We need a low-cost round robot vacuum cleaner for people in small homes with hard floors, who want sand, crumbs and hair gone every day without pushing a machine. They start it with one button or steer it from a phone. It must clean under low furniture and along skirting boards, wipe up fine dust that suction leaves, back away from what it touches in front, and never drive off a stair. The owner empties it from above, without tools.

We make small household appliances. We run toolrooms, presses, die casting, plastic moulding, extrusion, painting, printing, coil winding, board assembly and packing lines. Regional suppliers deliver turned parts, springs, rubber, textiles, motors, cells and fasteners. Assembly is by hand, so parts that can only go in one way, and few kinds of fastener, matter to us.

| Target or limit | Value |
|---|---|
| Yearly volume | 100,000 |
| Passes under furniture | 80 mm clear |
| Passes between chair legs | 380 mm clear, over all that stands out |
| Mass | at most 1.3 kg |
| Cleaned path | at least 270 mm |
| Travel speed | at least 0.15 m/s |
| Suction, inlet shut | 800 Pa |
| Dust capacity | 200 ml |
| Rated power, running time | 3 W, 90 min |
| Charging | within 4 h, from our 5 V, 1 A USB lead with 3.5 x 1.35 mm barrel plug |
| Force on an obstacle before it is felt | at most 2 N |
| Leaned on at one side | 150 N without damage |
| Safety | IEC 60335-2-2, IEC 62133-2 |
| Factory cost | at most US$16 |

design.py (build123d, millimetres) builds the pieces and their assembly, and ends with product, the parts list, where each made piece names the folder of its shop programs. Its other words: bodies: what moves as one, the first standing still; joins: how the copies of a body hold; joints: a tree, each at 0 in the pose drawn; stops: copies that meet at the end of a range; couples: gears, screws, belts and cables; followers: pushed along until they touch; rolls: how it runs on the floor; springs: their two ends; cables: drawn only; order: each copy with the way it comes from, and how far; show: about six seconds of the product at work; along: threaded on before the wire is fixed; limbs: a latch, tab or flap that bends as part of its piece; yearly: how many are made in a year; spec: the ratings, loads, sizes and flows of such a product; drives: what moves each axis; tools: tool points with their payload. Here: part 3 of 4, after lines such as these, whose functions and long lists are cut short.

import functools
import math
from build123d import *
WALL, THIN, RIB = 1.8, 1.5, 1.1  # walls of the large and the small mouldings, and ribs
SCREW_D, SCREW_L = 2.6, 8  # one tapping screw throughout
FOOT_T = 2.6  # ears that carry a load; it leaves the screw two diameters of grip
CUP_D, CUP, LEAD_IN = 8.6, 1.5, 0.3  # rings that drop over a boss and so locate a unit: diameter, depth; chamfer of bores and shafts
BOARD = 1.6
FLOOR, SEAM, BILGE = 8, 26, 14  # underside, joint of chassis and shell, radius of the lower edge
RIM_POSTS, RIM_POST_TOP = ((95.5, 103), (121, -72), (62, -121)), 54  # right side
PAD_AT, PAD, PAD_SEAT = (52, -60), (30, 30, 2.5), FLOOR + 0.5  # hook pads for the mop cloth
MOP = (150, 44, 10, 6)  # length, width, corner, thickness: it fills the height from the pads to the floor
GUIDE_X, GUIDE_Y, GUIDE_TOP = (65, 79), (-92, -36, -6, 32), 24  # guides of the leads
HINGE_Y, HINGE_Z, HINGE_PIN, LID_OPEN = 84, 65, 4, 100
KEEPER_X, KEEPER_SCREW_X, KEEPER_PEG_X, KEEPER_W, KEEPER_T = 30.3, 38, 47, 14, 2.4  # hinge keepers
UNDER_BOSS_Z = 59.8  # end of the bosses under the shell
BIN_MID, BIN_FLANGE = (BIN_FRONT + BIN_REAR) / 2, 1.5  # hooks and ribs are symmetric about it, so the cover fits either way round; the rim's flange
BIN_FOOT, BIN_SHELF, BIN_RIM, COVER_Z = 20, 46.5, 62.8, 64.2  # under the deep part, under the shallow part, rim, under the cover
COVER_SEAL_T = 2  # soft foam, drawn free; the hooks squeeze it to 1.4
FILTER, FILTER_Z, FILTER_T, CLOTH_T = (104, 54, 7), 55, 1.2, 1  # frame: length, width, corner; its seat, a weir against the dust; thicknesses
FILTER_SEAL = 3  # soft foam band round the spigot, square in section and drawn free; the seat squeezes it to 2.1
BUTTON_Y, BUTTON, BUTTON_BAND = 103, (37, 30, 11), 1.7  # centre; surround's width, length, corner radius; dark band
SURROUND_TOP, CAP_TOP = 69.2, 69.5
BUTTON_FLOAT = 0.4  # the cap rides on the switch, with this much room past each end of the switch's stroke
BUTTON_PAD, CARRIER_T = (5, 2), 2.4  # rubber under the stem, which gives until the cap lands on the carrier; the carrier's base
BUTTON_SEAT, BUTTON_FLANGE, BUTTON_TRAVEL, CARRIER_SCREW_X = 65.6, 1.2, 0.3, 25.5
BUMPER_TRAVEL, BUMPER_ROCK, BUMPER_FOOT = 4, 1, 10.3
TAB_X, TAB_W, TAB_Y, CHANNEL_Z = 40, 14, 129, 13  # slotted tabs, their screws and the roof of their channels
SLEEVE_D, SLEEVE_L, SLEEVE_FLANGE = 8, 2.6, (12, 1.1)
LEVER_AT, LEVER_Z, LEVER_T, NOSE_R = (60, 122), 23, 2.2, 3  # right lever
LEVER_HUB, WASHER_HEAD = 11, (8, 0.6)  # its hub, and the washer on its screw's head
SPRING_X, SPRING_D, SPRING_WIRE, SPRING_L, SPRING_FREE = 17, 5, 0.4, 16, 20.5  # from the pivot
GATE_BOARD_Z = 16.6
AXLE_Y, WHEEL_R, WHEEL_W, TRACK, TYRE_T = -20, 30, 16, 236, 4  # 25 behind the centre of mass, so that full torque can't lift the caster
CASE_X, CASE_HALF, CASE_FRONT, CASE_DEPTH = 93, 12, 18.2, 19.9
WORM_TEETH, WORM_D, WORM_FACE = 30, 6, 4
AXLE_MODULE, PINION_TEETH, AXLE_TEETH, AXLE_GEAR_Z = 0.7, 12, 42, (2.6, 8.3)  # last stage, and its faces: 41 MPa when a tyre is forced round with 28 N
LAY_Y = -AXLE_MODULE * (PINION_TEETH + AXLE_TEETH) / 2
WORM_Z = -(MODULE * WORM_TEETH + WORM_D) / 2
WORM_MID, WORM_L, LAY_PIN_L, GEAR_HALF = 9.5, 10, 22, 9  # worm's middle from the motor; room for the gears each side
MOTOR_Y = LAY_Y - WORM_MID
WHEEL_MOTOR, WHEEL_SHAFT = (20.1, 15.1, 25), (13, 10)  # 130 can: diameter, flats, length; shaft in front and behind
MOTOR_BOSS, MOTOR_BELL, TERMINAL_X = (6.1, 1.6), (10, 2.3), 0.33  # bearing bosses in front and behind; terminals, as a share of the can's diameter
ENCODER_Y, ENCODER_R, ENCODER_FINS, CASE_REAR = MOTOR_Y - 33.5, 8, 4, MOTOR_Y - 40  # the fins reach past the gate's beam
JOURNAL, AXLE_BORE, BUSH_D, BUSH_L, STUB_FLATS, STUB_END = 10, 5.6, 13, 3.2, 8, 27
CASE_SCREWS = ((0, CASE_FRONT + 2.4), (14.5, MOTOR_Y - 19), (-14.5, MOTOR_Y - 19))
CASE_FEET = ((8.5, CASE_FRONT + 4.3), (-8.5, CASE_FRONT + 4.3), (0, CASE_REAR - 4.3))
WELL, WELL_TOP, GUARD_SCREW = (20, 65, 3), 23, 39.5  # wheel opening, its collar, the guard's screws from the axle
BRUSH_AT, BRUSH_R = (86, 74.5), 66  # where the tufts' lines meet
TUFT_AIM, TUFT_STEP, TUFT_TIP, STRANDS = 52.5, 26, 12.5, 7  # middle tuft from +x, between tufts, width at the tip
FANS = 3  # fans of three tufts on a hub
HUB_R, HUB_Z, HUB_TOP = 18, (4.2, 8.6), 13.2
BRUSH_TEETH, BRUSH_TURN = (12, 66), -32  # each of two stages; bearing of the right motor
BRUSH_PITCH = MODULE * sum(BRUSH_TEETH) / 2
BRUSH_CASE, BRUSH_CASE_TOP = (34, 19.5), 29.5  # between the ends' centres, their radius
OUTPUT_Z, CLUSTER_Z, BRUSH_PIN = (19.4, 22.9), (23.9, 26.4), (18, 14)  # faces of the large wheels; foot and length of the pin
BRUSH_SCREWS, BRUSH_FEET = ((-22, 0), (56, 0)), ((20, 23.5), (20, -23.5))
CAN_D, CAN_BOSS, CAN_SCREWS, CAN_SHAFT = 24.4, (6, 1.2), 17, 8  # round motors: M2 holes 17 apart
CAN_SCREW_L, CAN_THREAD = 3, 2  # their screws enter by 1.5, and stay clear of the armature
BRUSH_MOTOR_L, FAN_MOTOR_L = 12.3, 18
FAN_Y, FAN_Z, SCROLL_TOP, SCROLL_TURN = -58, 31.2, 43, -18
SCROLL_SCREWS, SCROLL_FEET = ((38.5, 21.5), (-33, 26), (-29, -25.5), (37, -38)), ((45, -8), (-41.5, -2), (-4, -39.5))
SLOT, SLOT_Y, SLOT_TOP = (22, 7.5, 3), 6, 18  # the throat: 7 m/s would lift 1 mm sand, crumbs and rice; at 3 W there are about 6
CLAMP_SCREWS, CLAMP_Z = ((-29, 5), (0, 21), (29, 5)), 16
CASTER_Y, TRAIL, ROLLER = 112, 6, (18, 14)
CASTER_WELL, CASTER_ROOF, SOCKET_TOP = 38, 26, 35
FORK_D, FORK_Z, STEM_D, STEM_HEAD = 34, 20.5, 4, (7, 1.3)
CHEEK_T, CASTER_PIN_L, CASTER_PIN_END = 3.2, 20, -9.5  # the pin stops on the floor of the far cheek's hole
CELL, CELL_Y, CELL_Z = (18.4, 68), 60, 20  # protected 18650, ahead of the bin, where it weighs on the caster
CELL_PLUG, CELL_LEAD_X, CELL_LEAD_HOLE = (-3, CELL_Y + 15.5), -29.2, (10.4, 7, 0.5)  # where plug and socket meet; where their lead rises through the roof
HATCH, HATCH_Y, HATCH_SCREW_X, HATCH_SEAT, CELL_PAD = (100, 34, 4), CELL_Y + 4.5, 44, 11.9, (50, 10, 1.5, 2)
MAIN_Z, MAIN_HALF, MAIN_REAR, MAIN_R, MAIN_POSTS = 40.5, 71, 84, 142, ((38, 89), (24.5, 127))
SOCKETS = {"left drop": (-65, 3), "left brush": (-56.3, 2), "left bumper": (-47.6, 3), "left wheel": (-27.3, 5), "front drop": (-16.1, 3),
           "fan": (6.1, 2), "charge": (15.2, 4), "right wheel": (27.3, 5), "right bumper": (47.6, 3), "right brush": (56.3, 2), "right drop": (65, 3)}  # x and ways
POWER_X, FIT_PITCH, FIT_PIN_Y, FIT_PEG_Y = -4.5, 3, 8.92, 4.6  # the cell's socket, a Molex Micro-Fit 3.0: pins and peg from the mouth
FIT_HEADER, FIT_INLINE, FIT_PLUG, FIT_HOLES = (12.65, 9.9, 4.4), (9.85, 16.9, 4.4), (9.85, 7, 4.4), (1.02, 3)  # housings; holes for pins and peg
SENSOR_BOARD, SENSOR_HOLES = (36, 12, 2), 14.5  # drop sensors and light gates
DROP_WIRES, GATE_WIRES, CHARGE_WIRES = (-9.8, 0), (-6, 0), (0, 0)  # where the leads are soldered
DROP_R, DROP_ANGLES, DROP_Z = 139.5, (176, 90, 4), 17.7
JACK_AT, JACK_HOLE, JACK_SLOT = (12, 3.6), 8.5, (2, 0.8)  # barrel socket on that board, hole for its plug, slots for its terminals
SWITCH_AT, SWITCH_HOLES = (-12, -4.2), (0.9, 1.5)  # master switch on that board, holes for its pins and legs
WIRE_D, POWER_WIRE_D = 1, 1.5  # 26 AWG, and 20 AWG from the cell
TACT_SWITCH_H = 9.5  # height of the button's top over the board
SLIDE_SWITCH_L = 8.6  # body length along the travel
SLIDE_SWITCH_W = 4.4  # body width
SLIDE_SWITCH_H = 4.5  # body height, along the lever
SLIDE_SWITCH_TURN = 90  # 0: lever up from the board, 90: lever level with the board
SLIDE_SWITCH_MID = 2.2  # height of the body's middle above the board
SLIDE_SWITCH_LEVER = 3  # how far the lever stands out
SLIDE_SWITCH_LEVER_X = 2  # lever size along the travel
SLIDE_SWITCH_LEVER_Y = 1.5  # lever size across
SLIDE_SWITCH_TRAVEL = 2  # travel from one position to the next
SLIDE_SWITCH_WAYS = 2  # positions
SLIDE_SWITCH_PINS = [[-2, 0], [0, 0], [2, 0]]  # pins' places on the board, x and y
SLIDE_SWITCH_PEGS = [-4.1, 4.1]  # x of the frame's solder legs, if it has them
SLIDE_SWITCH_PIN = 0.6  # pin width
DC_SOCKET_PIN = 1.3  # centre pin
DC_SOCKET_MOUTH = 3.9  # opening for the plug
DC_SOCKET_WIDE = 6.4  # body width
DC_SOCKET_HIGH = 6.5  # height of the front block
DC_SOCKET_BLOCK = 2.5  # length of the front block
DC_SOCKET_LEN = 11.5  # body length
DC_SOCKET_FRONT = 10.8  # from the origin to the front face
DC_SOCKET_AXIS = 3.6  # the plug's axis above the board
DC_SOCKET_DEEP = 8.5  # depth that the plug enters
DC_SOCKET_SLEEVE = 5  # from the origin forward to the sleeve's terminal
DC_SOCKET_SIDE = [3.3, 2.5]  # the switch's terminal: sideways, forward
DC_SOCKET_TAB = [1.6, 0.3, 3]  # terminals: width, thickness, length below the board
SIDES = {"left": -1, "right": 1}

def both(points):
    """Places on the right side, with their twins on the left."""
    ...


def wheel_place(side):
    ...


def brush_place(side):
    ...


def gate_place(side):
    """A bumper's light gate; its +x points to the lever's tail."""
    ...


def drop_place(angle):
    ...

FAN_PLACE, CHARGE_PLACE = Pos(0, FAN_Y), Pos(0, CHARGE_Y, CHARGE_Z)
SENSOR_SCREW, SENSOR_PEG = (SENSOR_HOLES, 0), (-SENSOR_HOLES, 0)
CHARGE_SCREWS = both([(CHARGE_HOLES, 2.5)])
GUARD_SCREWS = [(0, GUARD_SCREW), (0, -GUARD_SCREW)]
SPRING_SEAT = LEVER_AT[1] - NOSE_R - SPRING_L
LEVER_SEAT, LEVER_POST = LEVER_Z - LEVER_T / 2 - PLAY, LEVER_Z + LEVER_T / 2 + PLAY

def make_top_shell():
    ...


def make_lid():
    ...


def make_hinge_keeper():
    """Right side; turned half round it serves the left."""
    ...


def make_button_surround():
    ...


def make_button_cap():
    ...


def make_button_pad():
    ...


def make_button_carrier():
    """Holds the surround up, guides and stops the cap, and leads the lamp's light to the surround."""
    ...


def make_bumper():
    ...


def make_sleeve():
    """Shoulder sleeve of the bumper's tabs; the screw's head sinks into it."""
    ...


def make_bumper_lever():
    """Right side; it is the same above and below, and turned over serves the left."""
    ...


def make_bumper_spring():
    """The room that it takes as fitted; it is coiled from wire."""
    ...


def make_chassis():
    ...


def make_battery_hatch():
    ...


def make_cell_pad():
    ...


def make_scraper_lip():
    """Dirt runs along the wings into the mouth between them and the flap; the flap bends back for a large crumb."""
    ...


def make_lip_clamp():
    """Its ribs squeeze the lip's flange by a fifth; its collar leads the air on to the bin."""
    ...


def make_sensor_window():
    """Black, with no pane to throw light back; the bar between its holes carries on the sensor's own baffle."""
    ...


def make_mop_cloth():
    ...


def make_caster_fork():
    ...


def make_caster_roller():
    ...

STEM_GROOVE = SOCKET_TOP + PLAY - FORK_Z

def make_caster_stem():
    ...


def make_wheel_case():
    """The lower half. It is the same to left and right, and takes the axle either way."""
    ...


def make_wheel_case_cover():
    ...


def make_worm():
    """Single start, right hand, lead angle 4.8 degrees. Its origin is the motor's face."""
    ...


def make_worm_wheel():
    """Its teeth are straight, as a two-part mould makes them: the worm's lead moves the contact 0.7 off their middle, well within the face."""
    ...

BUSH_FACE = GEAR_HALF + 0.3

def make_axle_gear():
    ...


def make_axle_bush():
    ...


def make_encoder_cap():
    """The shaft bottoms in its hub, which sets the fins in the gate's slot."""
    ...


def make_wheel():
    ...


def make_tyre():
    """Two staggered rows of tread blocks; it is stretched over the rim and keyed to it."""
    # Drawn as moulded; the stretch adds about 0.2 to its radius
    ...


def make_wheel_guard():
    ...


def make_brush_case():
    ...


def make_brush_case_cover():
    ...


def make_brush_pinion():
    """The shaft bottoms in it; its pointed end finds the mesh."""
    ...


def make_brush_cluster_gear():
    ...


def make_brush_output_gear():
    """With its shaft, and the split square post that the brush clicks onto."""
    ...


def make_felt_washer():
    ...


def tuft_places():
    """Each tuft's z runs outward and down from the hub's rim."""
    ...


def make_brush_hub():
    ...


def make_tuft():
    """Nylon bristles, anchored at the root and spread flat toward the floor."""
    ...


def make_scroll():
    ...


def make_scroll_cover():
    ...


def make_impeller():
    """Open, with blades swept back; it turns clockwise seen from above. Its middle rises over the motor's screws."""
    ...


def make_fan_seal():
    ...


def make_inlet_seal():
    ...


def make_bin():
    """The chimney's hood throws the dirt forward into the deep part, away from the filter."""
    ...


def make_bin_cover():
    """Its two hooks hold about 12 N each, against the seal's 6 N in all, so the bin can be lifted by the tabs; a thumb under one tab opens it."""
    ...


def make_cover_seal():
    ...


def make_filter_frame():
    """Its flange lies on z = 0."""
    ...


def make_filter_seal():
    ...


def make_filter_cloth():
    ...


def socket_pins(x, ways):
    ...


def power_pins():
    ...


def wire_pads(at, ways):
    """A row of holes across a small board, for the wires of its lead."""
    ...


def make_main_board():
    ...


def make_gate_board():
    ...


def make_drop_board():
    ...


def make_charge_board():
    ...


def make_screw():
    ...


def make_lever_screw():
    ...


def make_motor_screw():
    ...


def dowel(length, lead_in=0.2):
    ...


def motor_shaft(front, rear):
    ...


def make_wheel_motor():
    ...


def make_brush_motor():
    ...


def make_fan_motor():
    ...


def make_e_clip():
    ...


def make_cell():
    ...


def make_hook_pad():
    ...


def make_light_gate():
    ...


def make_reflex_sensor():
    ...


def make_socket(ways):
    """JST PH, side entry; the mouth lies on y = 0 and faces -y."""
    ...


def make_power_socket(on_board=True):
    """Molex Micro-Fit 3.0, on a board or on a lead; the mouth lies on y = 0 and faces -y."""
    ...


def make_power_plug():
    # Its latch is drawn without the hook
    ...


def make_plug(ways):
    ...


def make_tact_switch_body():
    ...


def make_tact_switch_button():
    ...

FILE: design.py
def make_slide_switch_body():
    run = SLIDE_SWITCH_TRAVEL * (SLIDE_SWITCH_WAYS - 1)
    with BuildPart() as body:
        with Locations(Location((0, 0, SLIDE_SWITCH_MID), (SLIDE_SWITCH_TURN, 0, 0))):
            Box(SLIDE_SWITCH_L - 0.4, SLIDE_SWITCH_W - 0.4, SLIDE_SWITCH_H)  # base
            with Locations((0, 0, 0.4)):
                Box(SLIDE_SWITCH_L, SLIDE_SWITCH_W, SLIDE_SWITCH_H - 0.8)  # steel frame folded round it
            with Locations((0, 0, SLIDE_SWITCH_H / 2)):
                Box(SLIDE_SWITCH_LEVER_X + run + 0.2, SLIDE_SWITCH_LEVER_Y + 0.2, 2, mode=Mode.SUBTRACT)
        with Locations(*[(x, y, -1.2) for x, y in SLIDE_SWITCH_PINS]):
            Box(SLIDE_SWITCH_PIN, 0.4, 4)
        for x in SLIDE_SWITCH_PEGS:
            with Locations((x, 0, -1)):
                Box(0.3, 1.1, 4)
    return body.part


def make_slide_switch_lever():
    with BuildPart() as lever:  # drawn at the -x end of its travel
        with Locations(Location((-SLIDE_SWITCH_TRAVEL * (SLIDE_SWITCH_WAYS - 1) / 2, 0, SLIDE_SWITCH_MID), (SLIDE_SWITCH_TURN, 0, 0))):
            with Locations((0, 0, SLIDE_SWITCH_H / 2 - 0.95)):
                Box(SLIDE_SWITCH_LEVER_X, SLIDE_SWITCH_LEVER_Y, SLIDE_SWITCH_LEVER + 0.95, align=(Align.CENTER, Align.CENTER, Align.MIN))
    return lever.part


def make_dc_socket_body():
    back = DC_SOCKET_LEN - DC_SOCKET_FRONT
    with BuildPart() as body:
        with Locations((0, DC_SOCKET_BLOCK / 2 - DC_SOCKET_FRONT, DC_SOCKET_HIGH / 2)):
            Box(DC_SOCKET_WIDE, DC_SOCKET_BLOCK, DC_SOCKET_HIGH)
        with Locations((0, back, DC_SOCKET_AXIS / 2)):
            Box(DC_SOCKET_WIDE, DC_SOCKET_LEN - 1, DC_SOCKET_AXIS, align=(Align.CENTER, Align.MAX, Align.CENTER))
        with Locations(Location((0, back, DC_SOCKET_AXIS), (90, 0, 0))):
            Cylinder(0.9 * (DC_SOCKET_HIGH - DC_SOCKET_AXIS), DC_SOCKET_LEN - 1, align=(Align.CENTER, Align.CENTER, Align.MIN))  # round back
        with Locations(Location((0, -DC_SOCKET_FRONT, DC_SOCKET_AXIS), (90, 0, 0))):
            Cylinder(DC_SOCKET_MOUTH / 2, DC_SOCKET_DEEP, align=(Align.CENTER, Align.CENTER, Align.MAX), mode=Mode.SUBTRACT)
        side, ahead = DC_SOCKET_SIDE
        with Locations((side, -ahead, 0)):
            Box(2 * DC_SOCKET_TAB[1], DC_SOCKET_TAB[0], 2 * DC_SOCKET_TAB[2], mode=Mode.SUBTRACT)  # room for the switch's terminal
    return body.part


def make_dc_socket_metal():
    wide, thick, long = DC_SOCKET_TAB
    side, ahead = DC_SOCKET_SIDE
    with BuildPart() as metal:
        with Locations(Location((0, DC_SOCKET_DEEP - DC_SOCKET_FRONT, DC_SOCKET_AXIS), (90, 0, 0))):
            Cylinder(DC_SOCKET_PIN / 2, DC_SOCKET_DEEP - 1, align=(Align.CENTER, Align.CENTER, Align.MIN))
            fillet(metal.edges().group_by(Axis.Y)[0], 0.3 * DC_SOCKET_PIN)
        with Locations((0, 0, -long / 2), (0, -DC_SOCKET_SLEEVE, -long / 2)):
            Box(wide, thick, long)
        with Locations((side, -ahead, 0)):
            Box(thick, wide, 2 * long)
    return metal.part


# ---- Where everything goes. Of each pair the left one comes first.

HERE, OVER = Location(), Rot(180, 0, 0)
BUTTON_PLACE, CASTER_PLACE, CELL_PLACE = Pos(0, BUTTON_Y), Pos(0, CASTER_Y), Pos(0, CELL_Y)
MAIN_TOP, BRUSH_STAGE = MAIN_Z + BOARD, BRUSH_TEETH[1] / BRUSH_TEETH[0]
ROLLER_PLACE = CASTER_PLACE * Pos(0, -TRAIL, ROLLER[0] / 2) * Rot(0, 90, 0)
FAN_MOTOR_PLACE = FAN_PLACE * Pos(0, 0, FAN_Z) * Rot(0, 0, 90)
CELL_PLUG_PLACE = Plane((CELL_PLUG[0], CELL_PLUG[1] + FIT_PLUG[2] / 2, CELL_Z), x_dir=(0, 0, 1), z_dir=(0, -1, 0)).location
POWER_PLACE = Pos(POWER_X, MAIN_REAR, MAIN_TOP)
ON_BOARD = Pos(0, 0, BOARD)


def pair(place):
    return [place(side) for side in SIDES.values()]


def axle_place(side, y=0):
    return wheel_place(side) * Plane((0, y, 0), x_dir=(0, 1, 0), z_dir=(side, 0, 0)).location


def wheel_motor_place(side):
    return wheel_place(side) * Pos(0, MOTOR_Y, WORM_Z) * Rot(-90, 0, 0)


def brush_gear_place(side, stage):
    """Stage 0 is the brush; each further shaft is turned so that its teeth mesh."""
    return brush_place(side) * Pos(stage * BRUSH_PITCH, 0) * Rot(0, 0, side * (TUFT_AIM - BRUSH_TURN) * (-BRUSH_STAGE) ** stage % 360)


def brush_motor_place(side):
    return brush_place(side) * Pos(2 * BRUSH_PITCH, 0, BRUSH_CASE_TOP + THIN) * Rot(0, 0, 90) * OVER


def lever_place(side):
    return Pos(side * LEVER_AT[0], LEVER_AT[1], LEVER_Z) * Rot(0, 90 - 90 * side, 0)


def level(places, z, on=HERE, turn=HERE):
    return [on * Pos(x, y, z) * turn for x, y in places]


GATE_BOARDS = pair(lambda side: wheel_place(side) * Pos(0, ENCODER_Y, BOARD) * OVER) + pair(lambda side: gate_place(side) * Pos(0, 0, GATE_BOARD_Z))
DROP_BOARDS = [drop_place(angle) * Pos(0, 0, DROP_Z + BOARD) * OVER for angle in DROP_ANGLES]
SLEEVES = level(both([(TAB_X, TAB_Y)]), CHANNEL_Z, turn=OVER)
MOTOR_SCREWS = [motor * Pos(way * CAN_SCREWS / 2, 0, THIN) for motor in [*pair(brush_motor_place), FAN_MOTOR_PLACE] for way in (-1, 1)]
SCREWS = {
    "rim": level(both(RIM_POSTS), RIM_POST_TOP - THIN, turn=OVER),
    "keepers": level(both([(KEEPER_SCREW_X, HINGE_Y)]), UNDER_BOSS_Z - KEEPER_T, turn=OVER),
    "carrier": level(both([(CARRIER_SCREW_X, BUTTON_Y)]), UNDER_BOSS_Z - CARRIER_T, turn=OVER),
    "tabs": [sleeve * Pos(0, 0, THIN) for sleeve in SLEEVES],
    "hatch": level(both([(HATCH_SCREW_X, CELL_Y)]), HATCH_SEAT - THIN, turn=OVER),
    "clamp": level(CLAMP_SCREWS, CLAMP_Z + THIN),
    "scroll": level(SCROLL_SCREWS, FAN_Z, FAN_PLACE, OVER),
    "fan": level(SCROLL_FEET, FAN_Z + THIN, FAN_PLACE),
    "main board": level(both(MAIN_POSTS), MAIN_TOP),
    "charge board": level(CHARGE_SCREWS, BOARD, CHARGE_PLACE),
    "drop boards": [drop_place(angle) * Pos(*SENSOR_SCREW, DROP_Z + BOARD) for angle in DROP_ANGLES],
    "gate boards": pair(lambda side: gate_place(side) * Pos(*SENSOR_SCREW, GATE_BOARD_Z + BOARD)),
    **{f"{name} {use}": places for name, side in SIDES.items() for use, places in {
        "case": level(CASE_SCREWS, FOOT_T, wheel_place(side)),
        "encoder": level([(SENSOR_HOLES, ENCODER_Y)], BOARD, wheel_place(side)),
        "wheel": [axle_place(side) * Pos(0, 0, STUB_END + THIN)],
        "wheel unit": level(CASE_FEET, 0, wheel_place(side)),
        "guard": level(GUARD_SCREWS, WELL_TOP + THIN, Pos(side * TRACK / 2, AXLE_Y)),
        "brush case": level(BRUSH_SCREWS, BRUSH_CASE_TOP + THIN, brush_place(side)),
        "brush unit": level(BRUSH_FEET, BRUSH_CASE_TOP, brush_place(side))}.items()},
}


def copies(places, piece):
    return [place * piece for place in places]


def socket_places(ways):
    return [Pos(x, MAIN_REAR, MAIN_TOP) for x, count in SOCKETS.values() if count == ways]


if __name__ == "__main__":
    assembly = Compound(children=[
        HERE * make_chassis(),  # Chassis-1
        HERE * make_top_shell(),  # Top shell-1
        HERE * make_lid(),  # Lid-1
        *copies(pair(lambda side: Pos(0, HINGE_Y) * Rot(0, 0, 90 - 90 * side)), make_hinge_keeper()),  # Hinge keeper
        BUTTON_PLACE * make_button_surround(),  # Button surround-1
        BUTTON_PLACE * make_button_cap(),  # Button cap-1
        BUTTON_PLACE * Pos(0, 0, MAIN_TOP + TACT_SWITCH_H) * make_button_pad(),  # Button pad-1
        BUTTON_PLACE * make_button_carrier(),  # Button carrier-1
        HERE * make_bumper(),  # Bumper-1
        *copies(SLEEVES, make_sleeve()),  # Sleeve
        *copies(pair(lever_place), make_bumper_lever()),  # Bumper lever
        *copies(level(both([(LEVER_AT[0] + SPRING_X, SPRING_SEAT)]), LEVER_Z, turn=Rot(-90, 0, 0)), make_bumper_spring()),  # Bumper spring
        *copies(pair(wheel_place), make_wheel_case()),  # Wheel case
        *copies(pair(wheel_place), make_wheel_case_cover()),  # Wheel case cover
        *copies(pair(wheel_motor_place), make_wheel_motor()),  # Wheel motor
        *copies(pair(wheel_motor_place), motor_shaft(WHEEL_SHAFT[0], WHEEL_MOTOR[2] + WHEEL_SHAFT[1])),  # Wheel motor shaft
        *copies(pair(lambda side: wheel_motor_place(side) * Rot(0, 0, -90)), make_worm()),  # Worm
        *copies(pair(lambda side: wheel_motor_place(side) * Pos(0, 0, ENCODER_Y - MOTOR_Y)), make_encoder_cap()),  # Encoder cap
        *copies(pair(lambda side: axle_place(side, LAY_Y)), make_worm_wheel()),  # Worm wheel
        *copies(pair(lambda side: axle_place(side, LAY_Y) * Pos(0, 0, -LAY_PIN_L / 2)), dowel(LAY_PIN_L)),  # Worm wheel pin
        *copies(pair(axle_place), make_axle_gear()),  # Axle gear
        *copies([axle_place(side) * turn * Pos(0, 0, BUSH_FACE) for side in SIDES.values() for turn in (HERE, OVER)], make_axle_bush()),  # Axle bush
        *copies(pair(axle_place), make_wheel()),  # Wheel
        *copies(pair(axle_place), make_tyre()),  # Tyre
        *copies(pair(lambda side: Pos(side * TRACK / 2, AXLE_Y) * Rot(0, 0, 90 - 90 * side)), make_wheel_guard()),  # Wheel guard
        *copies(pair(brush_place), make_brush_case()),  # Brush case

        *copies(pair(brush_place), make_brush_case_cover()),  # Brush case cover
        *copies(pair(brush_motor_place), make_brush_motor()),  # Brush motor
        *copies(pair(brush_motor_place), motor_shaft(CAN_SHAFT, BRUSH_MOTOR_L - 0.1)),  # Brush motor shaft
        *copies(pair(lambda side: brush_gear_place(side, 2)), make_brush_pinion()),  # Brush pinion
        *copies(pair(lambda side: brush_gear_place(side, 1)), make_brush_cluster_gear()),  # Brush cluster gear
        *copies(pair(lambda side: brush_place(side) * Pos(BRUSH_PITCH, 0, BRUSH_PIN[0])), dowel(BRUSH_PIN[1])),  # Brush gear pin
        *copies(pair(lambda side: brush_gear_place(side, 0)), make_brush_output_gear()),  # Brush output gear
        *copies(level(both([BRUSH_AT]), HUB_TOP), make_felt_washer()),  # Felt washer
        *copies(pair(lambda side: brush_gear_place(side, 0)), make_brush_hub()),  # Brush hub
        *copies([brush_gear_place(side, 0) * place for side in SIDES.values() for place in tuft_places()], make_tuft()),  # Bristle tuft
        FAN_PLACE * make_scroll(),  # Fan scroll-1
        FAN_PLACE * make_scroll_cover(),  # Scroll cover-1
        FAN_MOTOR_PLACE * make_fan_motor(),  # Fan motor-1
        FAN_MOTOR_PLACE * motor_shaft(CAN_SHAFT, FAN_MOTOR_L - 0.1),  # Fan motor shaft-1
        FAN_PLACE * make_impeller(),  # Impeller-1
        Pos(0, FAN_Y, SCROLL_TOP + THIN) * make_fan_seal(),  # Fan seal-1
        Pos(0, 0, SLOT_TOP) * make_inlet_seal(),  # Inlet seal-1
        HERE * make_bin(),  # Dust bin-1
        HERE * make_bin_cover(),  # Bin cover-1
        Pos(0, 0, COVER_Z - COVER_SEAL_T) * make_cover_seal(),  # Cover seal-1
        Pos(0, FAN_Y, FILTER_Z) * make_filter_frame(),  # Filter frame-1
        Pos(0, FAN_Y, FILTER_Z - FILTER_SEAL) * make_filter_seal(),  # Filter seal-1
        Pos(0, FAN_Y, FILTER_Z + FILTER_T) * make_filter_cloth(),  # Filter cloth-1
        HERE * make_scraper_lip(),  # Scraper lip-1
        HERE * make_lip_clamp(),  # Lip clamp-1
        CASTER_PLACE * make_caster_fork(),  # Caster fork-1
        ROLLER_PLACE * make_caster_roller(),  # Caster roller-1
        ROLLER_PLACE * Pos(0, 0, CASTER_PIN_END) * dowel(CASTER_PIN_L, LEAD_IN),  # Caster pin-1
        CASTER_PLACE * Pos(0, 0, FORK_Z) * make_caster_stem(),  # Caster stem-1
        CASTER_PLACE * Pos(0, 0, FORK_Z + STEM_GROOVE) * make_e_clip(),  # Caster clip-1
        CELL_PLACE * Pos(0, 0, CELL_Z) * Rot(0, 90, 0) * make_cell(),  # Battery cell-1
        CELL_PLUG_PLACE * make_power_plug(),  # Cell plug-1
        CELL_PLUG_PLACE * make_power_socket(on_board=False),  # Cell socket-1
        CELL_PLACE * make_battery_hatch(),  # Battery hatch-1
        CELL_PLACE * Pos(0, 0, FLOOR + THIN) * make_cell_pad(),  # Cell pad-1
        *copies(level(both([PAD_AT]), PAD_SEAT, turn=OVER), make_hook_pad()),  # Hook pad
        Pos(0, PAD_AT[1]) * make_mop_cloth(),  # Mop cloth-1
        Pos(0, 0, MAIN_Z) * make_main_board(),  # Main board-1
        Pos(0, BUTTON_Y, MAIN_TOP) * make_tact_switch_body(),  # Button switch-1
        Pos(0, BUTTON_Y, MAIN_TOP) * make_tact_switch_button(),  # Button switch plunger-1
        POWER_PLACE * make_power_socket(),  # Power socket-1
        POWER_PLACE * make_power_plug(),  # Power plug-1
        *copies(socket_places(2), make_socket(2)),  # Socket 2-way
        *copies(socket_places(3), make_socket(3)),  # Socket 3-way
        *copies(socket_places(4), make_socket(4)),  # Socket 4-way
        *copies(socket_places(5), make_socket(5)),  # Socket 5-way
        *copies(socket_places(2), make_plug(2)),  # Plug 2-way
        *copies(socket_places(3), make_plug(3)),  # Plug 3-way
        *copies(socket_places(4), make_plug(4)),  # Plug 4-way
        *copies(socket_places(5), make_plug(5)),  # Plug 5-way
        *copies(GATE_BOARDS, make_gate_board()),  # Gate board
        *copies([board * ON_BOARD for board in GATE_BOARDS], make_light_gate()),  # Light gate
        *copies(DROP_BOARDS, make_drop_board()),  # Drop board
        *copies([board * ON_BOARD for board in DROP_BOARDS], make_reflex_sensor()),  # Drop sensor
        *copies([drop_place(angle) for angle in DROP_ANGLES], make_sensor_window()),  # Sensor window
        CHARGE_PLACE * make_charge_board(),  # Charge board-1
        CHARGE_PLACE * Pos(*JACK_AT, BOARD) * make_dc_socket_body(),  # Charge socket-1
        CHARGE_PLACE * Pos(*JACK_AT, BOARD) * make_dc_socket_metal(),  # Charge socket contacts-1
        CHARGE_PLACE * Pos(*SWITCH_AT, BOARD) * make_slide_switch_body(),  # Master switch-1
        CHARGE_PLACE * Pos(*SWITCH_AT, BOARD) * make_slide_switch_lever(),  # Master switch lever-1
        *copies(level(both([LEVER_AT]), LEVER_POST), make_lever_screw()),  # Lever screw
        *copies(MOTOR_SCREWS, make_motor_screw()),  # Motor screw, nylon patch
        *copies([place for places in SCREWS.values() for place in places], make_screw()),  # Screw
    ])


# ---- The product

UP, DOWN, AHEAD, BEHIND = (0, 0, 1), (0, 0, -1), (0, 1, 0), (0, -1, 0)
WHITE, BLACK, GREY, NATURAL = "#f6f6f6 plastic", "black plastic", "dark grey plastic", "#ece8dc plastic"
ACETAL = "acetal (POM)"
TUFTS = 3 * FANS


def named(piece, *numbers):
    return [f"{piece}-{number}" for number in numbers]


def screws(*uses):
    every = [use for use, places in SCREWS.items() for _ in places]
    return [f"Screw-{k + 1}" for k, use in enumerate(every) if use in uses]


def tufts(k):
    return named("Bristle tuft", *range((k - 1) * TUFTS + 1, k * TUFTS + 1))


def connectors(kind):
    ways = [count for _, count in SOCKETS.values()]
    return [f"{kind} {count}-way-{ways[:k + 1].count(count)}" for k, count in enumerate(ways)]


def point(place, *at):
    return list((place * Pos(*at)).position) if at else list(place.position)


def heading(place):
    return [round(v, 6) for v in place.z_axis.direction]


def put(names, way=UP, travel=60, **more):
    return {"put": [names] if isinstance(names, str) else list(names), **({} if "path" in more else {"from": list(way), "travel": travel}), **more}


def group(name, first, *steps, way=UP, travel=60, **more):
    """Built aside, and then put in as one."""
    return [{"group": name, "steps": [{"put": [first] if isinstance(first, str) else first}, *steps]}, put("@" + name, way, travel, **more)]


def made(name, material, finish, **more):
    return {name: {"folder": name.lower().replace(" ", "_"), "material": material, "finish": finish, **more}}


def bought(name, what, material, finish, grams, **more):
    return {name: {"bought": what, "material": material, "finish": finish, "grams": grams, **more}}


def motor(name, what, grams, **more):
    return {**bought(name, what, "steel", "zinc steel", grams, **more), **bought(name + " shaft", what, "steel", "steel", 0.5)}


CAN_THREADS = [{"male": False, "d": 2, "pitch": 0.4, "from": [x, 0, 0], "to": [x, 0, -CAN_THREAD]} for x in (-CAN_SCREWS / 2, CAN_SCREWS / 2)]
TACT, MASTER = "tactile switch 6 x 6 x 9.5, surface mount, 1.6 N", "slide switch SPDT, 8.6 x 4.4, 2 mm travel, lever 3, right angle"
JACK = "DC barrel socket 3.5 x 1.35, for boards, 12 V 1 A"
PIECES = {
    **made("Chassis", "ABS", WHITE), **made("Top shell", "ABS", WHITE), **made("Bumper", "ABS", WHITE), **made("Lid", "ABS", "#cfac98 paint"),
    **made("Hinge keeper", ACETAL, NATURAL), **made("Button surround", "PC", "#3c3846 plastic"), **made("Button cap", "ABS", "#d8b08c paint"), **made("Button carrier", "PC", "clear"),
    **made("Button pad", "rubber", "black rubber"), **made("Cover seal", "foam", "black foam"), **made("Filter seal", "foam", "black foam"), **made("Mop cloth", "fabric", "#c8d4e0 fabric"),
    **made("Sleeve", "PA6", NATURAL), **made("Bumper lever", ACETAL, BLACK), **made("Bumper spring", "stainless steel 304", "stainless steel"),
    **made("Wheel case", ACETAL, GREY), **made("Wheel case cover", ACETAL, GREY), **made("Worm", ACETAL, NATURAL), **made("Encoder cap", ACETAL, BLACK),
    **made("Worm wheel", "PA6", NATURAL), **made("Axle gear", ACETAL, NATURAL), **made("Axle bush", "PA6", NATURAL),
    **made("Wheel", "ABS", GREY), **made("Tyre", "TPE", "black rubber"), **made("Wheel guard", "ABS", WHITE),
    **made("Brush case", "PA6", GREY), **made("Brush case cover", "PA6", GREY), **made("Brush pinion", ACETAL, NATURAL), **made("Brush cluster gear", "PA6", NATURAL),
    **made("Brush output gear", ACETAL, NATURAL), **made("Felt washer", "felt", "grey felt"), **made("Brush hub", "PP", BLACK),
    **made("Fan scroll", "ABS", BLACK), **made("Scroll cover", "ABS", BLACK), **made("Impeller", "PP", NATURAL), **made("Fan seal", "foam", "black foam"), **made("Inlet seal", "foam", "black foam"),
    **made("Dust bin", "ABS", "clear"), **made("Bin cover", "ABS", "clear"), **made("Filter frame", "ABS", GREY), **made("Filter cloth", "felt", "white felt"),
    **made("Scraper lip", "TPE", "black rubber"), **made("Lip clamp", "ABS", WHITE), **made("Sensor window", "ABS", BLACK),
    **made("Caster fork", "PA6", GREY), **made("Caster roller", ACETAL, NATURAL), **made("Caster stem", "cold-heading steel C10C", "zinc steel"),
    **made("Battery hatch", "ABS", WHITE), **made("Cell pad", "foam", "black foam"),
    **{name: entry for board in ("Main board", "Gate board", "Drop board", "Charge board") for name, entry in made(board, "FR4", "green plastic").items()},
    **motor("Wheel motor", "brushed DC motor 130, 3.7 V, 7500 rpm, double shaft with knurled ends, with suppression capacitor", 17),
    **motor("Brush motor", "small brushed DC motor 300, 3.7 V, 4300 rpm, knurled shaft, with suppression capacitor", 21.6, threads=CAN_THREADS),
    **motor("Fan motor", "brushed DC motor 320, 3.7 V 1.8 W, 13000 rpm, knurled shaft, with suppression capacitor", 28, threads=CAN_THREADS),
    **bought("Battery cell", "lithium-ion cell 18650, 3.7 V 1.5 Ah, with protection board and thermistor", "steel", "#2050b0 plastic", 40),
    **bought("Bristle tuft", "nylon bristle filament 0.2 mm, cut bundle", "PA6", "#202020 plastic", 0.2, flexible=True),
    **bought("Hook pad", "self-adhesive hook tape, 30 x 30 x 2.5", "PA6", "white plastic", 0.5),
    **bought("Button switch", TACT, "PA6", BLACK, 0.25), **bought("Button switch plunger", TACT, "POM", GREY, 0.088),
    **bought("Master switch", MASTER, "steel", "zinc steel", 0.37), **bought("Master switch lever", MASTER, "POM", BLACK, 0.04),
    **bought("Charge socket", JACK, "PBT", BLACK, 0.41), **bought("Charge socket contacts", JACK, "brass, nickel-plated", "nickel", 0.16),
    **bought("Light gate", "slotted infrared photo interrupter ITR20403", "PC", BLACK, 0.1),
    **bought("Drop sensor", "infrared reflex sensor TCRT5000", "PC", BLACK, 0.25),
    **{f"{kind} {ways}-way": {"bought": f"JST PH {kind.lower()}, {ways}-way, 2 mm pitch, 2 A", "material": "PA6", "finish": NATURAL, "grams": 0.06 * ways} for kind in ("Socket", "Plug") for ways in (2, 3, 4, 5)},
    **bought("Cell plug", "Molex Micro-Fit 3.0 plug, 3-way, 5 A, on the cell's lead", "PA6", BLACK, 0.6),
    **bought("Cell socket", "Molex Micro-Fit 3.0 wire-to-wire socket, 3-way, 5 A", "PA6", BLACK, 0.8),
    **bought("Power plug", "Molex Micro-Fit 3.0 plug, 3-way, 5 A", "PA6", BLACK, 0.6),
    **bought("Power socket", "Molex Micro-Fit 3.0 right-angle socket for boards, 3-way, 5 A", "PA6", BLACK, 0.8),
    **bought("Lever screw", f"tapping screw {SCREW_D} x {SCREW_L} with washer head {WASHER_HEAD[0]}", "steel", "zinc steel", 0.7,
             threads=[{"male": True, "d": SCREW_D, "pitch": -1.17, "from": [0, 0, 0], "to": [0, 0, -SCREW_L]}]),
    "Worm wheel pin": {"bought": f"ISO2338 2x{LAY_PIN_L}"}, "Brush gear pin": {"bought": f"ISO2338 2x{BRUSH_PIN[1]}"},
    **bought("Caster pin", f"steel axle pin 2 x {CASTER_PIN_L}, knurled at one end", "steel", "zinc steel", 0.5),
    "Caster clip": {"bought": "DIN6799 3.2"}, "Motor screw, nylon patch": {"bought": f"ISO7045 M2x{CAN_SCREW_L}"}, "Screw": {"bought": "TAPPING 2.6x8"},
}

BODIES = {
    "chassis": ["Chassis-1"], "lid": ["Lid-1"], "bumper": ["Bumper-1"], "button": ["Button cap-1", "Button pad-1"], "plunger": ["Button switch plunger-1"], "master switch": ["Master switch lever-1"],
    "fan": ["Fan motor shaft-1", "Impeller-1"], "caster": ["Caster fork-1", "Caster pin-1", "Caster stem-1", "Caster clip-1"], "roller": ["Caster roller-1"],
    "bin": ["Dust bin-1", "Bin cover-1", "Cover seal-1", "Filter frame-1", "Filter seal-1", "Filter cloth-1"], "mop": ["Mop cloth-1"],
}
# Worms, pinions, encoder caps, impeller, caster pin and stem are pressed on knurls, which are drawn smooth
# The filter's foam band grips in its seat with 3 N, so the filter stays when the bin is tipped out
JOINS = [
    ["Impeller-1", "Fan motor shaft-1", "press"], ["Caster stem-1", "Caster fork-1", "press"], ["Caster pin-1", "Caster fork-1", "press"],
    ["Bin cover-1", "Dust bin-1", "snap"], ["Filter seal-1", "Dust bin-1", "press"], ["Filter cloth-1", "Filter frame-1", "weld"],
    ["Fan seal-1", "Scroll cover-1", "glue"], ["Inlet seal-1", "Lip clamp-1", "glue"], ["Cell pad-1", "Battery hatch-1", "glue"],
    ["Cover seal-1", "Bin cover-1", "glue"], ["Filter seal-1", "Filter frame-1", "glue"], ["Button pad-1", "Button cap-1", "glue"],
    ["Button switch-1", "Main board-1", "solder"], ["Charge socket contacts-1", "Charge board-1", "solder"], ["Master switch-1", "Charge board-1", "solder"],
    *[[pad, "Chassis-1", "glue"] for pad in named("Hook pad", 1, 2)],
    *[[socket, "Main board-1", "solder"] for socket in connectors("Socket")],
    *[[plug, socket, "press"] for plug, socket in zip(connectors("Plug"), connectors("Socket"))],
    ["Cell plug-1", "Cell socket-1", "press"], ["Power plug-1", "Power socket-1", "press"], ["Power socket-1", "Main board-1", "solder"],
    *[[f"Light gate-{k}", f"Gate board-{k}", "solder"] for k in (1, 2, 3, 4)],
    *[[f"Drop sensor-{k}", f"Drop board-{k}", "solder"] for k in (1, 2, 3)],
]


def hinge(name, at, axis, on="chassis", **more):
    return {"name": name, "type": "hinge", "on": on, "moves": name, "at": list(at), "axis": list(axis), **more}


def slide(name, at, axis, travel, **more):
    return {"name": name, "type": "slide", "on": "chassis", "moves": name, "at": list(at), "axis": list(axis), "range": [0, travel], **more}


CATCH_BEND, BIN_LIFT, LEVER_SWING = 5.5, 52, 6.5  # degrees, mm, degrees
BUTTON_STROKE = BUTTON_TRAVEL + BUTTON_FLOAT
JOINTS = [
    hinge("lid", (0, HINGE_Y, HINGE_Z), (-1, 0, 0), range=[0, LID_OPEN], after={"lid catch": CATCH_BEND}, holds_by="hand"),
    # A blow on one side pushes the bumper in, and then rocks it.
    {"name": "bumper", "type": "turn-slide", "on": "chassis", "moves": "bumper", "at": [0, TAB_Y, CHANNEL_Z - SLEEVE_L / 2], "axis": list(BEHIND), "about": list(UP),
     "range": {"slide": [0, BUMPER_TRAVEL], "turn": [-BUMPER_ROCK, BUMPER_ROCK]}, "after": {"bumper.slide": BUMPER_TRAVEL / 2}},
    slide("button", (0, BUTTON_Y, CAP_TOP), DOWN, BUTTON_STROKE, range=[-BUTTON_FLOAT, BUTTON_STROKE]),
    slide("plunger", (0, BUTTON_Y, MAIN_TOP + TACT_SWITCH_H), DOWN, BUTTON_TRAVEL),
    slide("master switch", point(CHARGE_PLACE, *SWITCH_AT, BOARD + SLIDE_SWITCH_MID), (1, 0, 0), SLIDE_SWITCH_TRAVEL),
    # The seals push the bin up against the shut lid; with the lid open it only lies there
    slide("bin", (0, BIN_MID, BIN_SHELF), UP, BIN_LIFT, after={"lid catch": CATCH_BEND, "lid": LID_OPEN}, comes_out=True, holds_by="hand"),
    # The mop cloth sticks to the hook pads, and is pulled off to be washed
    slide("mop", (0, PAD_AT[1], MOP[3]), DOWN, 20, loose=True),
    hinge("fan", (0, FAN_Y, FAN_Z), DOWN),
    hinge("caster", (0, CASTER_Y, CASTER_ROOF), UP),
    hinge("roller", point(ROLLER_PLACE), (-1, 0, 0), on="caster"),
]
# At work the controller slows the fan to 0.35 A, about 8400 rpm, at which it draws 1.0 l/s: 6.7 m/s under the flap, 4.5 in the mouth, 6 to 7 in the chimney.
# With the slot shut it makes 11700 rpm at 0.29 A: 36.7 m/s at the blades' tips, and about 810 Pa.
DRIVES = [{"joint": "fan", "by": ["Fan motor-1", "Fan motor shaft-1"], "rated": 0.001, "peak": 0.0045, "speed": 50000}]
# The button's switch bottoms first; the pad then gives, at about 6 N, until the cap lands on the carrier.
STOPS = [
    {"joint": "lid", "at": 0, "between": ["Lid-1", "Top shell-1"]}, {"joint": "lid", "at": LID_OPEN, "between": ["Lid-1", "Top shell-1"]},
    {"joint": "bumper.slide", "at": 0, "between": ["Bumper-1", "Sleeve-1"]}, {"joint": "bumper.slide", "at": BUMPER_TRAVEL, "between": ["Bumper-1", "Sleeve-1"]},
    {"joint": "button", "at": -BUTTON_FLOAT, "between": ["Button cap-1", "Button surround-1"]}, {"joint": "button", "at": BUTTON_STROKE, "between": ["Button cap-1", "Button carrier-1"]},
]
COUPLES, SPRINGS, FOLLOWERS = [], [], [{"joint": "plunger", "between": ["Button switch plunger-1", "Button pad-1"], "toward": -1}]

for k, (name, side) in enumerate(SIDES.items(), 1):
    BODIES |= {
        f"{name} wheel": [f"Axle gear-{k}", f"Wheel-{k}", f"Tyre-{k}", *screws(f"{name} wheel")], f"{name} worm wheel": [f"Worm wheel-{k}"],
        f"{name} wheel rotor": [f"Wheel motor shaft-{k}", f"Worm-{k}", f"Encoder cap-{k}"],
        f"{name} brush": [f"Brush output gear-{k}", f"Brush hub-{k}", f"Felt washer-{k}", *tufts(k)], f"{name} cluster gear": [f"Brush cluster gear-{k}"],
        f"{name} brush rotor": [f"Brush motor shaft-{k}", f"Brush pinion-{k}"], f"{name} lever": [f"Bumper lever-{k}"],
    }
    JOINS += [[f"Worm-{k}", f"Wheel motor shaft-{k}", "press"], [f"Encoder cap-{k}", f"Wheel motor shaft-{k}", "press"], [f"Tyre-{k}", f"Wheel-{k}", "press"],
              [f"Brush pinion-{k}", f"Brush motor shaft-{k}", "press"], [f"Brush hub-{k}", f"Brush output gear-{k}", "snap"], *[[tuft, f"Brush hub-{k}", "press"] for tuft in tufts(k)]]
    JOINTS += [
        hinge(f"{name} wheel", (side * TRACK / 2, AXLE_Y, WHEEL_R), (-1, 0, 0)), hinge(f"{name} worm wheel", point(axle_place(side, LAY_Y)), (-1, 0, 0)),
        hinge(f"{name} wheel rotor", point(wheel_motor_place(side)), AHEAD),
        *[hinge(f"{name} {shaft}", point(brush_place(side), stage * BRUSH_PITCH, 0, OUTPUT_Z[1]), (0, 0, side)) for stage, shaft in enumerate(("brush", "cluster gear", "brush rotor"))],
        hinge(f"{name} lever", point(lever_place(side)), (0, 0, -side), range=[0, LEVER_SWING]),
    ]
    COUPLES += [
        {"follows": f"{name} worm wheel", "drive": f"{name} wheel", "ratio": -AXLE_TEETH / PINION_TEETH, "between": [f"Worm wheel-{k}", f"Axle gear-{k}"]},
        {"follows": f"{name} wheel rotor", "drive": f"{name} worm wheel", "ratio": WORM_TEETH, "between": [f"Worm-{k}", f"Worm wheel-{k}"]},
        {"follows": f"{name} cluster gear", "drive": f"{name} brush", "ratio": -BRUSH_STAGE, "between": [f"Brush cluster gear-{k}", f"Brush output gear-{k}"]},
        {"follows": f"{name} brush rotor", "drive": f"{name} cluster gear", "ratio": -BRUSH_STAGE, "between": [f"Brush pinion-{k}", f"Brush cluster gear-{k}"]},
    ]
    # Wheel: 0.7 mN m x 105 x 0.42 efficiency, greased; 65 rpm, 0.2 m/s, on a hard floor. Brush: 0.5 mN m x 30 x 0.7; 120 rpm when sweeping.
    DRIVES += [{"joint": f"{name} wheel", "by": [f"Wheel motor-{k}", f"Wheel motor shaft-{k}"], "rated": 0.03, "peak": 0.12, "speed": 390},
               {"joint": f"{name} brush", "by": [f"Brush motor-{k}", f"Brush motor shaft-{k}"], "rated": 0.01, "peak": 0.045, "speed": 720}]
    FOLLOWERS += [{"joint": f"{name} lever", "between": [f"Bumper lever-{k}", "Bumper-1"], "toward": -1}]
    SPRINGS += [{"copy": f"Bumper spring-{k}", "from": ["chassis", [side * (LEVER_AT[0] + SPRING_X), SPRING_SEAT, LEVER_Z]],
                 "to": [f"{name} lever", [side * (LEVER_AT[0] + SPRING_X), SPRING_SEAT + SPRING_L, LEVER_Z]]}]


def wheel_unit(name, k):
    """Worm, gears, pin and bushes get 0.5 g of plastic-safe silicone grease before the cover goes on."""
    out, inward = (SIDES[name], 0, 0), (-SIDES[name], 0, 0)
    return group(
        f"{name} wheel unit", f"Wheel case-{k}",
        *group(f"{name} wheel motor", [f"Wheel motor-{k}", f"Wheel motor shaft-{k}"], put(f"Worm-{k}", AHEAD, 15), put(f"Encoder cap-{k}", BEHIND, 10), travel=30),
        *group(f"{name} gears", f"Axle gear-{k}", put(f"Axle bush-{2 * k - 1}", out, 25), put(f"Axle bush-{2 * k}", inward, 10), put(f"Worm wheel-{k}", inward, 30), put(f"Worm wheel pin-{k}", inward, 30), travel=30),
        put(f"Wheel case cover-{k}", travel=25), put(screws(f"{name} case"), travel=25),
        *group(f"{name} encoder", f"Gate board-{k}", put(f"Light gate-{k}", DOWN, 10), travel=25), put(screws(f"{name} encoder"), travel=25),
        *group(f"{name} tyred wheel", f"Wheel-{k}", put(f"Tyre-{k}", out, 20), way=out, travel=20), put(screws(f"{name} wheel"), out, 20),
    ) + [put(screws(f"{name} wheel unit")), put(f"Wheel guard-{k}"), put(screws(f"{name} guard"))]


def brush_unit(name, k):
    """Its gears and pin get 0.3 g of the same grease."""
    return group(
        f"{name} brush unit", f"Brush case-{k}", put(f"Brush output gear-{k}", travel=30), put(f"Brush gear pin-{k}", travel=20), put(f"Brush cluster gear-{k}", travel=20),
        *group(f"{name} brush motor", f"Brush case cover-{k}", put([f"Brush motor-{k}", f"Brush motor shaft-{k}"], travel=15), put(named("Motor screw, nylon patch", 2 * k - 1, 2 * k), DOWN, 12), put(f"Brush pinion-{k}", DOWN, 10), travel=15),
        put(screws(f"{name} brush case"), travel=25),
    ) + [put(screws(f"{name} brush unit"))]


def brush(name, k):
    steps = [put(tuft, heading(brush_gear_place(SIDES[name], 0) * place), 10) for tuft, place in zip(tufts(k), tuft_places())]
    return [put(f"Felt washer-{k}", DOWN, 20), *group(f"{name} side brush", f"Brush hub-{k}", *steps, way=DOWN, travel=20)]


# The leads are soldered on and come with their units, and are plugged in once the main board is fixed; the cell's socket hangs on its lead.
ORDER = [
    {"put": ["Chassis-1"]}, put("Scraper lip-1"), put("Lip clamp-1"), put(screws("clamp")), put("Inlet seal-1"), put(named("Sensor window", 1, 2, 3)),
    *[step for k in (1, 2, 3) for step in group(f"drop sensor {k}", f"Drop board-{k}", put(f"Drop sensor-{k}", DOWN, 10))], put(screws("drop boards")),
    # The caster's stem and the top of its fork's boss get 0.05 g of the gears' silicone grease before they go into the socket.
    *group("caster unit", "Caster fork-1", put("Caster stem-1", DOWN, 35), put("Caster roller-1", DOWN, 25), put("Caster pin-1", (1, 0, 0), 30), way=DOWN, travel=40),
    put("Caster clip-1", path=[[-8, 0, 0], [0, 0, 30]]),
    *group("charge unit", "Charge board-1", put(["Charge socket-1", "Charge socket contacts-1"], travel=10), put(["Master switch-1", "Master switch lever-1"], travel=10), path=[[0, 4, 0], [0, 0, 50]]), put(screws("charge board")),
    *[step for k, name in enumerate(SIDES, 1) for step in wheel_unit(name, k) + brush_unit(name, k)],
    *group("fan unit", "Fan scroll-1", put(["Fan motor-1", "Fan motor shaft-1"], DOWN, 15), put(named("Motor screw, nylon patch", 5, 6), travel=20), put("Impeller-1", travel=15),
           put("Scroll cover-1", travel=20), put(screws("scroll"), DOWN, 25), put("Fan seal-1", travel=5)), put(screws("fan")),
    *[step for k in (3, 4) for step in group(f"bumper gate {k - 2}", f"Gate board-{k}", put(f"Light gate-{k}", travel=10))], put(screws("gate boards")),
    *[step for k, name in enumerate(SIDES, 1) for step in group(f"{name} sprung lever", f"Bumper lever-{k}", put(f"Bumper spring-{k}", BEHIND, 6))], put(named("Lever screw", 1, 2)),
    *group("controller", "Main board-1", put(["Button switch-1", "Button switch plunger-1"], travel=10), put(["Power socket-1", *connectors("Socket")], travel=10)), put(screws("main board")),
    put(["Power plug-1", *connectors("Plug")], path=[[0, -8, 0], [0, 0, 30]]),
    *group("top", "Top shell-1",
           put("Button surround-1", DOWN, 50), *group("padded cap", "Button cap-1", put("Button pad-1", DOWN, 5), way=DOWN, travel=50), put("Button carrier-1", DOWN, 50), put(screws("carrier"), DOWN, 50),
           *group("bin with filter", "Dust bin-1", *group("filter", "Filter frame-1", put("Filter cloth-1", travel=5), put("Filter seal-1", DOWN, 5), travel=20),
                  *group("sealed cover", "Bin cover-1", put("Cover seal-1", DOWN, 15), travel=15)),
           put("Lid-1", turn={"at": [0, HINGE_Y, HINGE_Z], "axis": [-1, 0, 0], "angle": 90}, path=[[0, -15.5, 0], [0, 0, 30]]),
           put(named("Hinge keeper", 1, 2), DOWN, 50), put(screws("keepers"), DOWN, 50)),
    put(screws("rim"), DOWN), put("Bumper-1", AHEAD, 170), put(named("Sleeve", 1, 2), DOWN, 20), put(screws("tabs"), DOWN, 25),
    *group("cell lead", "Cell socket-1", put("Cell plug-1", (1, 0, 0), 10), way=DOWN, travel=30), put("Battery cell-1", DOWN, 35),
    *group("hatch", "Battery hatch-1", put("Cell pad-1", travel=5), way=DOWN, travel=15), put(screws("hatch"), DOWN, 25),
    put(named("Hook pad", 1, 2), DOWN, 10), put("Mop cloth-1", DOWN, 10), *[step for k, name in enumerate(SIDES, 1) for step in brush(name, k)],
]


def wire(colour, *corners, d=WIRE_D):
    """A wire laid straight from corner to corner, with round bends."""
    points = [Vector(corner) for corner in corners]
    ways = [(b - a).normalized() for a, b in zip(points, points[1:])]
    through = [(points[0], ways[0])]
    for here, before, after in zip(points[1:], ways, ways[1:]):
        cut = 3.3 * d * math.tan(math.radians(before.get_angle(after)) / 2)
        through += [(here - before * cut, before), (here + after * cut, after)]
    return {"d": d, "finish": f"{colour} plastic", "through": [["chassis", list(at), list(way)] for at, way in [*through, (points[-1], ways[-1])]]}


PLUG_Y, PLUG_Z, LOW_Z, MID_Z, HIGH_Z = MAIN_REAR - 2, MAIN_TOP + 2.5, 14.5, 35, 38  # levels at which the wires run
LANE, LANE_Y, RAMP_Y = 1.1, 54, (44, 30)  # from wire to wire; where the first turns toward its channel; where they go down into it
CHARGE_LEAD_X = 44  # between the fan's duct and the rear post
SENSOR_COLOURS, MOTOR_COLOURS = ("red", "yellow", "black"), ("red", "black")
BRUSH_COLOURS = {"left": ("blue", "black"), "right": MOTOR_COLOURS}  # the blue wire marks the unit that runs backward


def outward(socket, pin):
    """A pin's place from the board's middle. All sockets count their pins toward +x, so like leads can be swapped."""
    x, ways = SOCKETS[socket]
    return pin if x > 0 else ways - 1 - pin


def from_plug(socket, pin, y):
    """Out of a plug and back as far as y."""
    x = socket_pins(*SOCKETS[socket])[pin][0]
    return (x, PLUG_Y, PLUG_Z), (x, y, PLUG_Z)


def along_channel(socket, pin, first_lane, end):
    """From a plug down into the channel beside the bin well, and back along it as far as end."""
    lane = first_lane + outward(socket, pin)
    x, y = math.copysign(GUIDE_X[0] + 1.5 + LANE * lane, SOCKETS[socket][0]), LANE_Y + 1.2 * lane
    return *from_plug(socket, pin, y), (x, y, MID_Z), (x, RAMP_Y[0], MID_Z), (x, RAMP_Y[1], LOW_Z), (x, end, LOW_Z)


def down_onto(at, z):
    return (at[0], at[1], z), at


def terminals(place, d, length):
    """The plain one, then the marked one: with plus on the marked one, the shaft turns clockwise seen from its end."""
    return [point(place, way * TERMINAL_X * d, 0, -length - 2.5) for way in (-1, 1)]


def pads(place, at, ways, z):
    return [point(place, x, y, z) for x, y in reversed(wire_pads(at, ways))]


def under_board(socket, ends):
    """To a sensor ahead of the plugs; the wire with the longest way lies on top."""
    wires, ranks = [], sorted(ends, key=lambda at: at[1])
    for pin, (colour, at) in enumerate(zip(SENSOR_COLOURS, ends)):
        start, z = from_plug(socket, pin, PLUG_Y - 6), WHEEL_R + 1.4 * ranks.index(at)
        wires += [wire(colour, *start, (*start[1][:2], z), *down_onto(at, z))]
    return wires


def side_wires(name, k):
    side, wires = SIDES[name], []
    motor_ends = [(x, y + 1.3, z + 1) for x, y, z in terminals(wheel_motor_place(side), WHEEL_MOTOR[0], WHEEL_MOTOR[2])[::side]]
    for pin, (colour, at) in enumerate(zip(SENSOR_COLOURS + MOTOR_COLOURS, pads(GATE_BOARDS[k - 1], GATE_WIRES, 3, 0) + motor_ends)):
        path, z = along_channel(f"{name} wheel", pin, 6, AXLE_Y - 24), HIGH_Z + 1.4 * (4 - pin)
        wires += [wire(colour, *path, (path[-1][0], AXLE_Y - 34, z), *down_onto(at, z))]
    for pin, (colour, at) in enumerate(zip(BRUSH_COLOURS[name], terminals(brush_motor_place(side), CAN_D, BRUSH_MOTOR_L)[::-side])):
        lane = outward(f"{name} brush", pin)
        start, z = from_plug(f"{name} brush", pin, 70 + 3 * lane), at[2] + 6 + 1.4 * (1 - lane)
        wires += [wire(colour, *start, (side * GUIDE_X[0], start[1][1] - 2, z), *down_onto(at, z))]
    for pin, (colour, at) in enumerate(zip(SENSOR_COLOURS, pads(DROP_BOARDS[2 * k - 2], DROP_WIRES, 3, 0))):
        lane = outward(f"{name} drop", pin)
        y, z = 31 + 1.6 * lane, HIGH_Z + 1.4 * lane
        wires += [wire(colour, *from_plug(f"{name} drop", pin, 76 + lane), (side * (CASE_X + 1.5 * lane), y, z), (at[0], y, z), *down_onto(at, z - 8))]
    return wires + under_board(f"{name} bumper", pads(GATE_BOARDS[k + 1], GATE_WIRES, 3, BOARD))


def middle_wires():
    wires = under_board("front drop", pads(DROP_BOARDS[1], DROP_WIRES, 3, 0))
    for pin, (colour, (x, y, z)) in enumerate(zip(MOTOR_COLOURS, terminals(FAN_MOTOR_PLACE, CAN_D, FAN_MOTOR_L)[::-1])):
        turn = FAN_Y + 8 - 2 * pin
        wires += [wire(colour, *along_channel("fan", pin, 0, turn), (CAN_D + 10, turn, LOW_Z), (CAN_D, y, z + 1), (x + 1, y, z + 1))]
    for pin, (colour, at) in enumerate(zip(("red", "white", "blue", "black"), pads(CHARGE_PLACE, CHARGE_WIRES, 4, BOARD))):
        x = CHARGE_LEAD_X + 1.3 * pin
        wires += [wire(colour, *along_channel("charge", pin, 2, -99 - pin), (x, -112 - pin, SEAM), (x, -134 - 1.3 * pin, SEAM), *down_onto(at, SEAM))]
    for pin, (colour, (start, _)) in enumerate(zip(("red", "white", "black"), power_pins())):
        (mouth, y), off, level_z = CELL_PLUG, (1 - pin) * FIT_PITCH, MAIN_TOP + FIT_PLUG[2] / 2
        x, z, lane, out = CELL_LEAD_X + off, CELL_Z + off, y - 10.5 - 2 * pin, mouth + FIT_PLUG[1]
        loop = (start, MAIN_REAR - FIT_PLUG[1], level_z), (start, lane, level_z), (x, lane, HIGH_Z)  # slack enough to draw the socket out
        wires += [wire(colour, *loop, *down_onto((x, y, z), HIGH_Z), (mouth - FIT_INLINE[1], y, z), d=POWER_WIRE_D)]
        wires += [wire(colour, (out, y, z), (out + 6, y, z), (out + 6, CELL_Y + math.sqrt(CELL[0] ** 2 / 4 - off**2), z), d=POWER_WIRE_D)]
    return wires


# Rails
#   Charge, 5 V 0.6 A: USB lead, barrel socket, TP4056 on the charge board, with a red lamp for charging and a green one for full; it watches the cell's thermistor.
#     The plug opens the socket's break contact, which switches the robot off: it can't drive off on its lead, and the charge ends at 4.2 V and 60 mA with no load on the cell.
#     Both wheels stalled draw it up to 2.7 A, and all motors starting together 4.4 A; the plugs bear 5 A, fit no other socket, and the fuse is 3 A.
#   Motor, 3.7 V: from the cell through the fuse and a P-channel switch of 10 milliohms. The button switches it on and the controller holds it on, both through the master switch,
#     which so cuts every drive. The controller lets go when idle or when the cell runs low, and then nothing draws on the cell.
#     A shunt on this rail tells the controller the whole draw; it slows the fan to hold that to 0.81 A, which is 3 W.
#   Logic, 3.3 V 0.14 A: low-drop regulator on the motor rail, for controller (10 mA), radio module (80 mA) and the two rails below.
#   Light gates, 3.3 V 38 mA: switched, and off in standby. Infrared of the drop sensors, 3.3 V 63 mA: pulsed for a tenth of the time, so that daylight can be subtracted.
# Loads and inputs
#   Wheel motors, 0.1 A on a hard floor, 0.22 A rated, 1 A stalled: a DRV8837 bridge of 1.8 A each, on four PWM channels; red and black wire from the "wheel" sockets.
#   Wheel encoders: interrupt inputs, which also tell of a stall; three wires from the same sockets.
#   Brush motors, 0.06 A, 0.3 A stalled, and fan, 0.35 A at work, 1.7 A at start: an AO3400A, a flyback diode and a shunt each, by which the controller finds a jam;
#     the fan also has a resettable fuse. Two wires from their sockets. Plus is red and goes to the marked terminal of fan and right brush; it is blue and goes to the plain
#     terminal of the left brush. So the right brush turns anticlockwise seen from above and the left clockwise, and both sweep inward at the front.
#   Bumper gates and drop sensors: two digital and three analogue inputs; three wires each.
#   Start and stop button: on the main board. Charge board: four wires (cell plus, thermistor, master switch, minus).
CABLES = middle_wires() + [cable for k, name in enumerate(SIDES, 1) for cable in side_wires(name, k)]
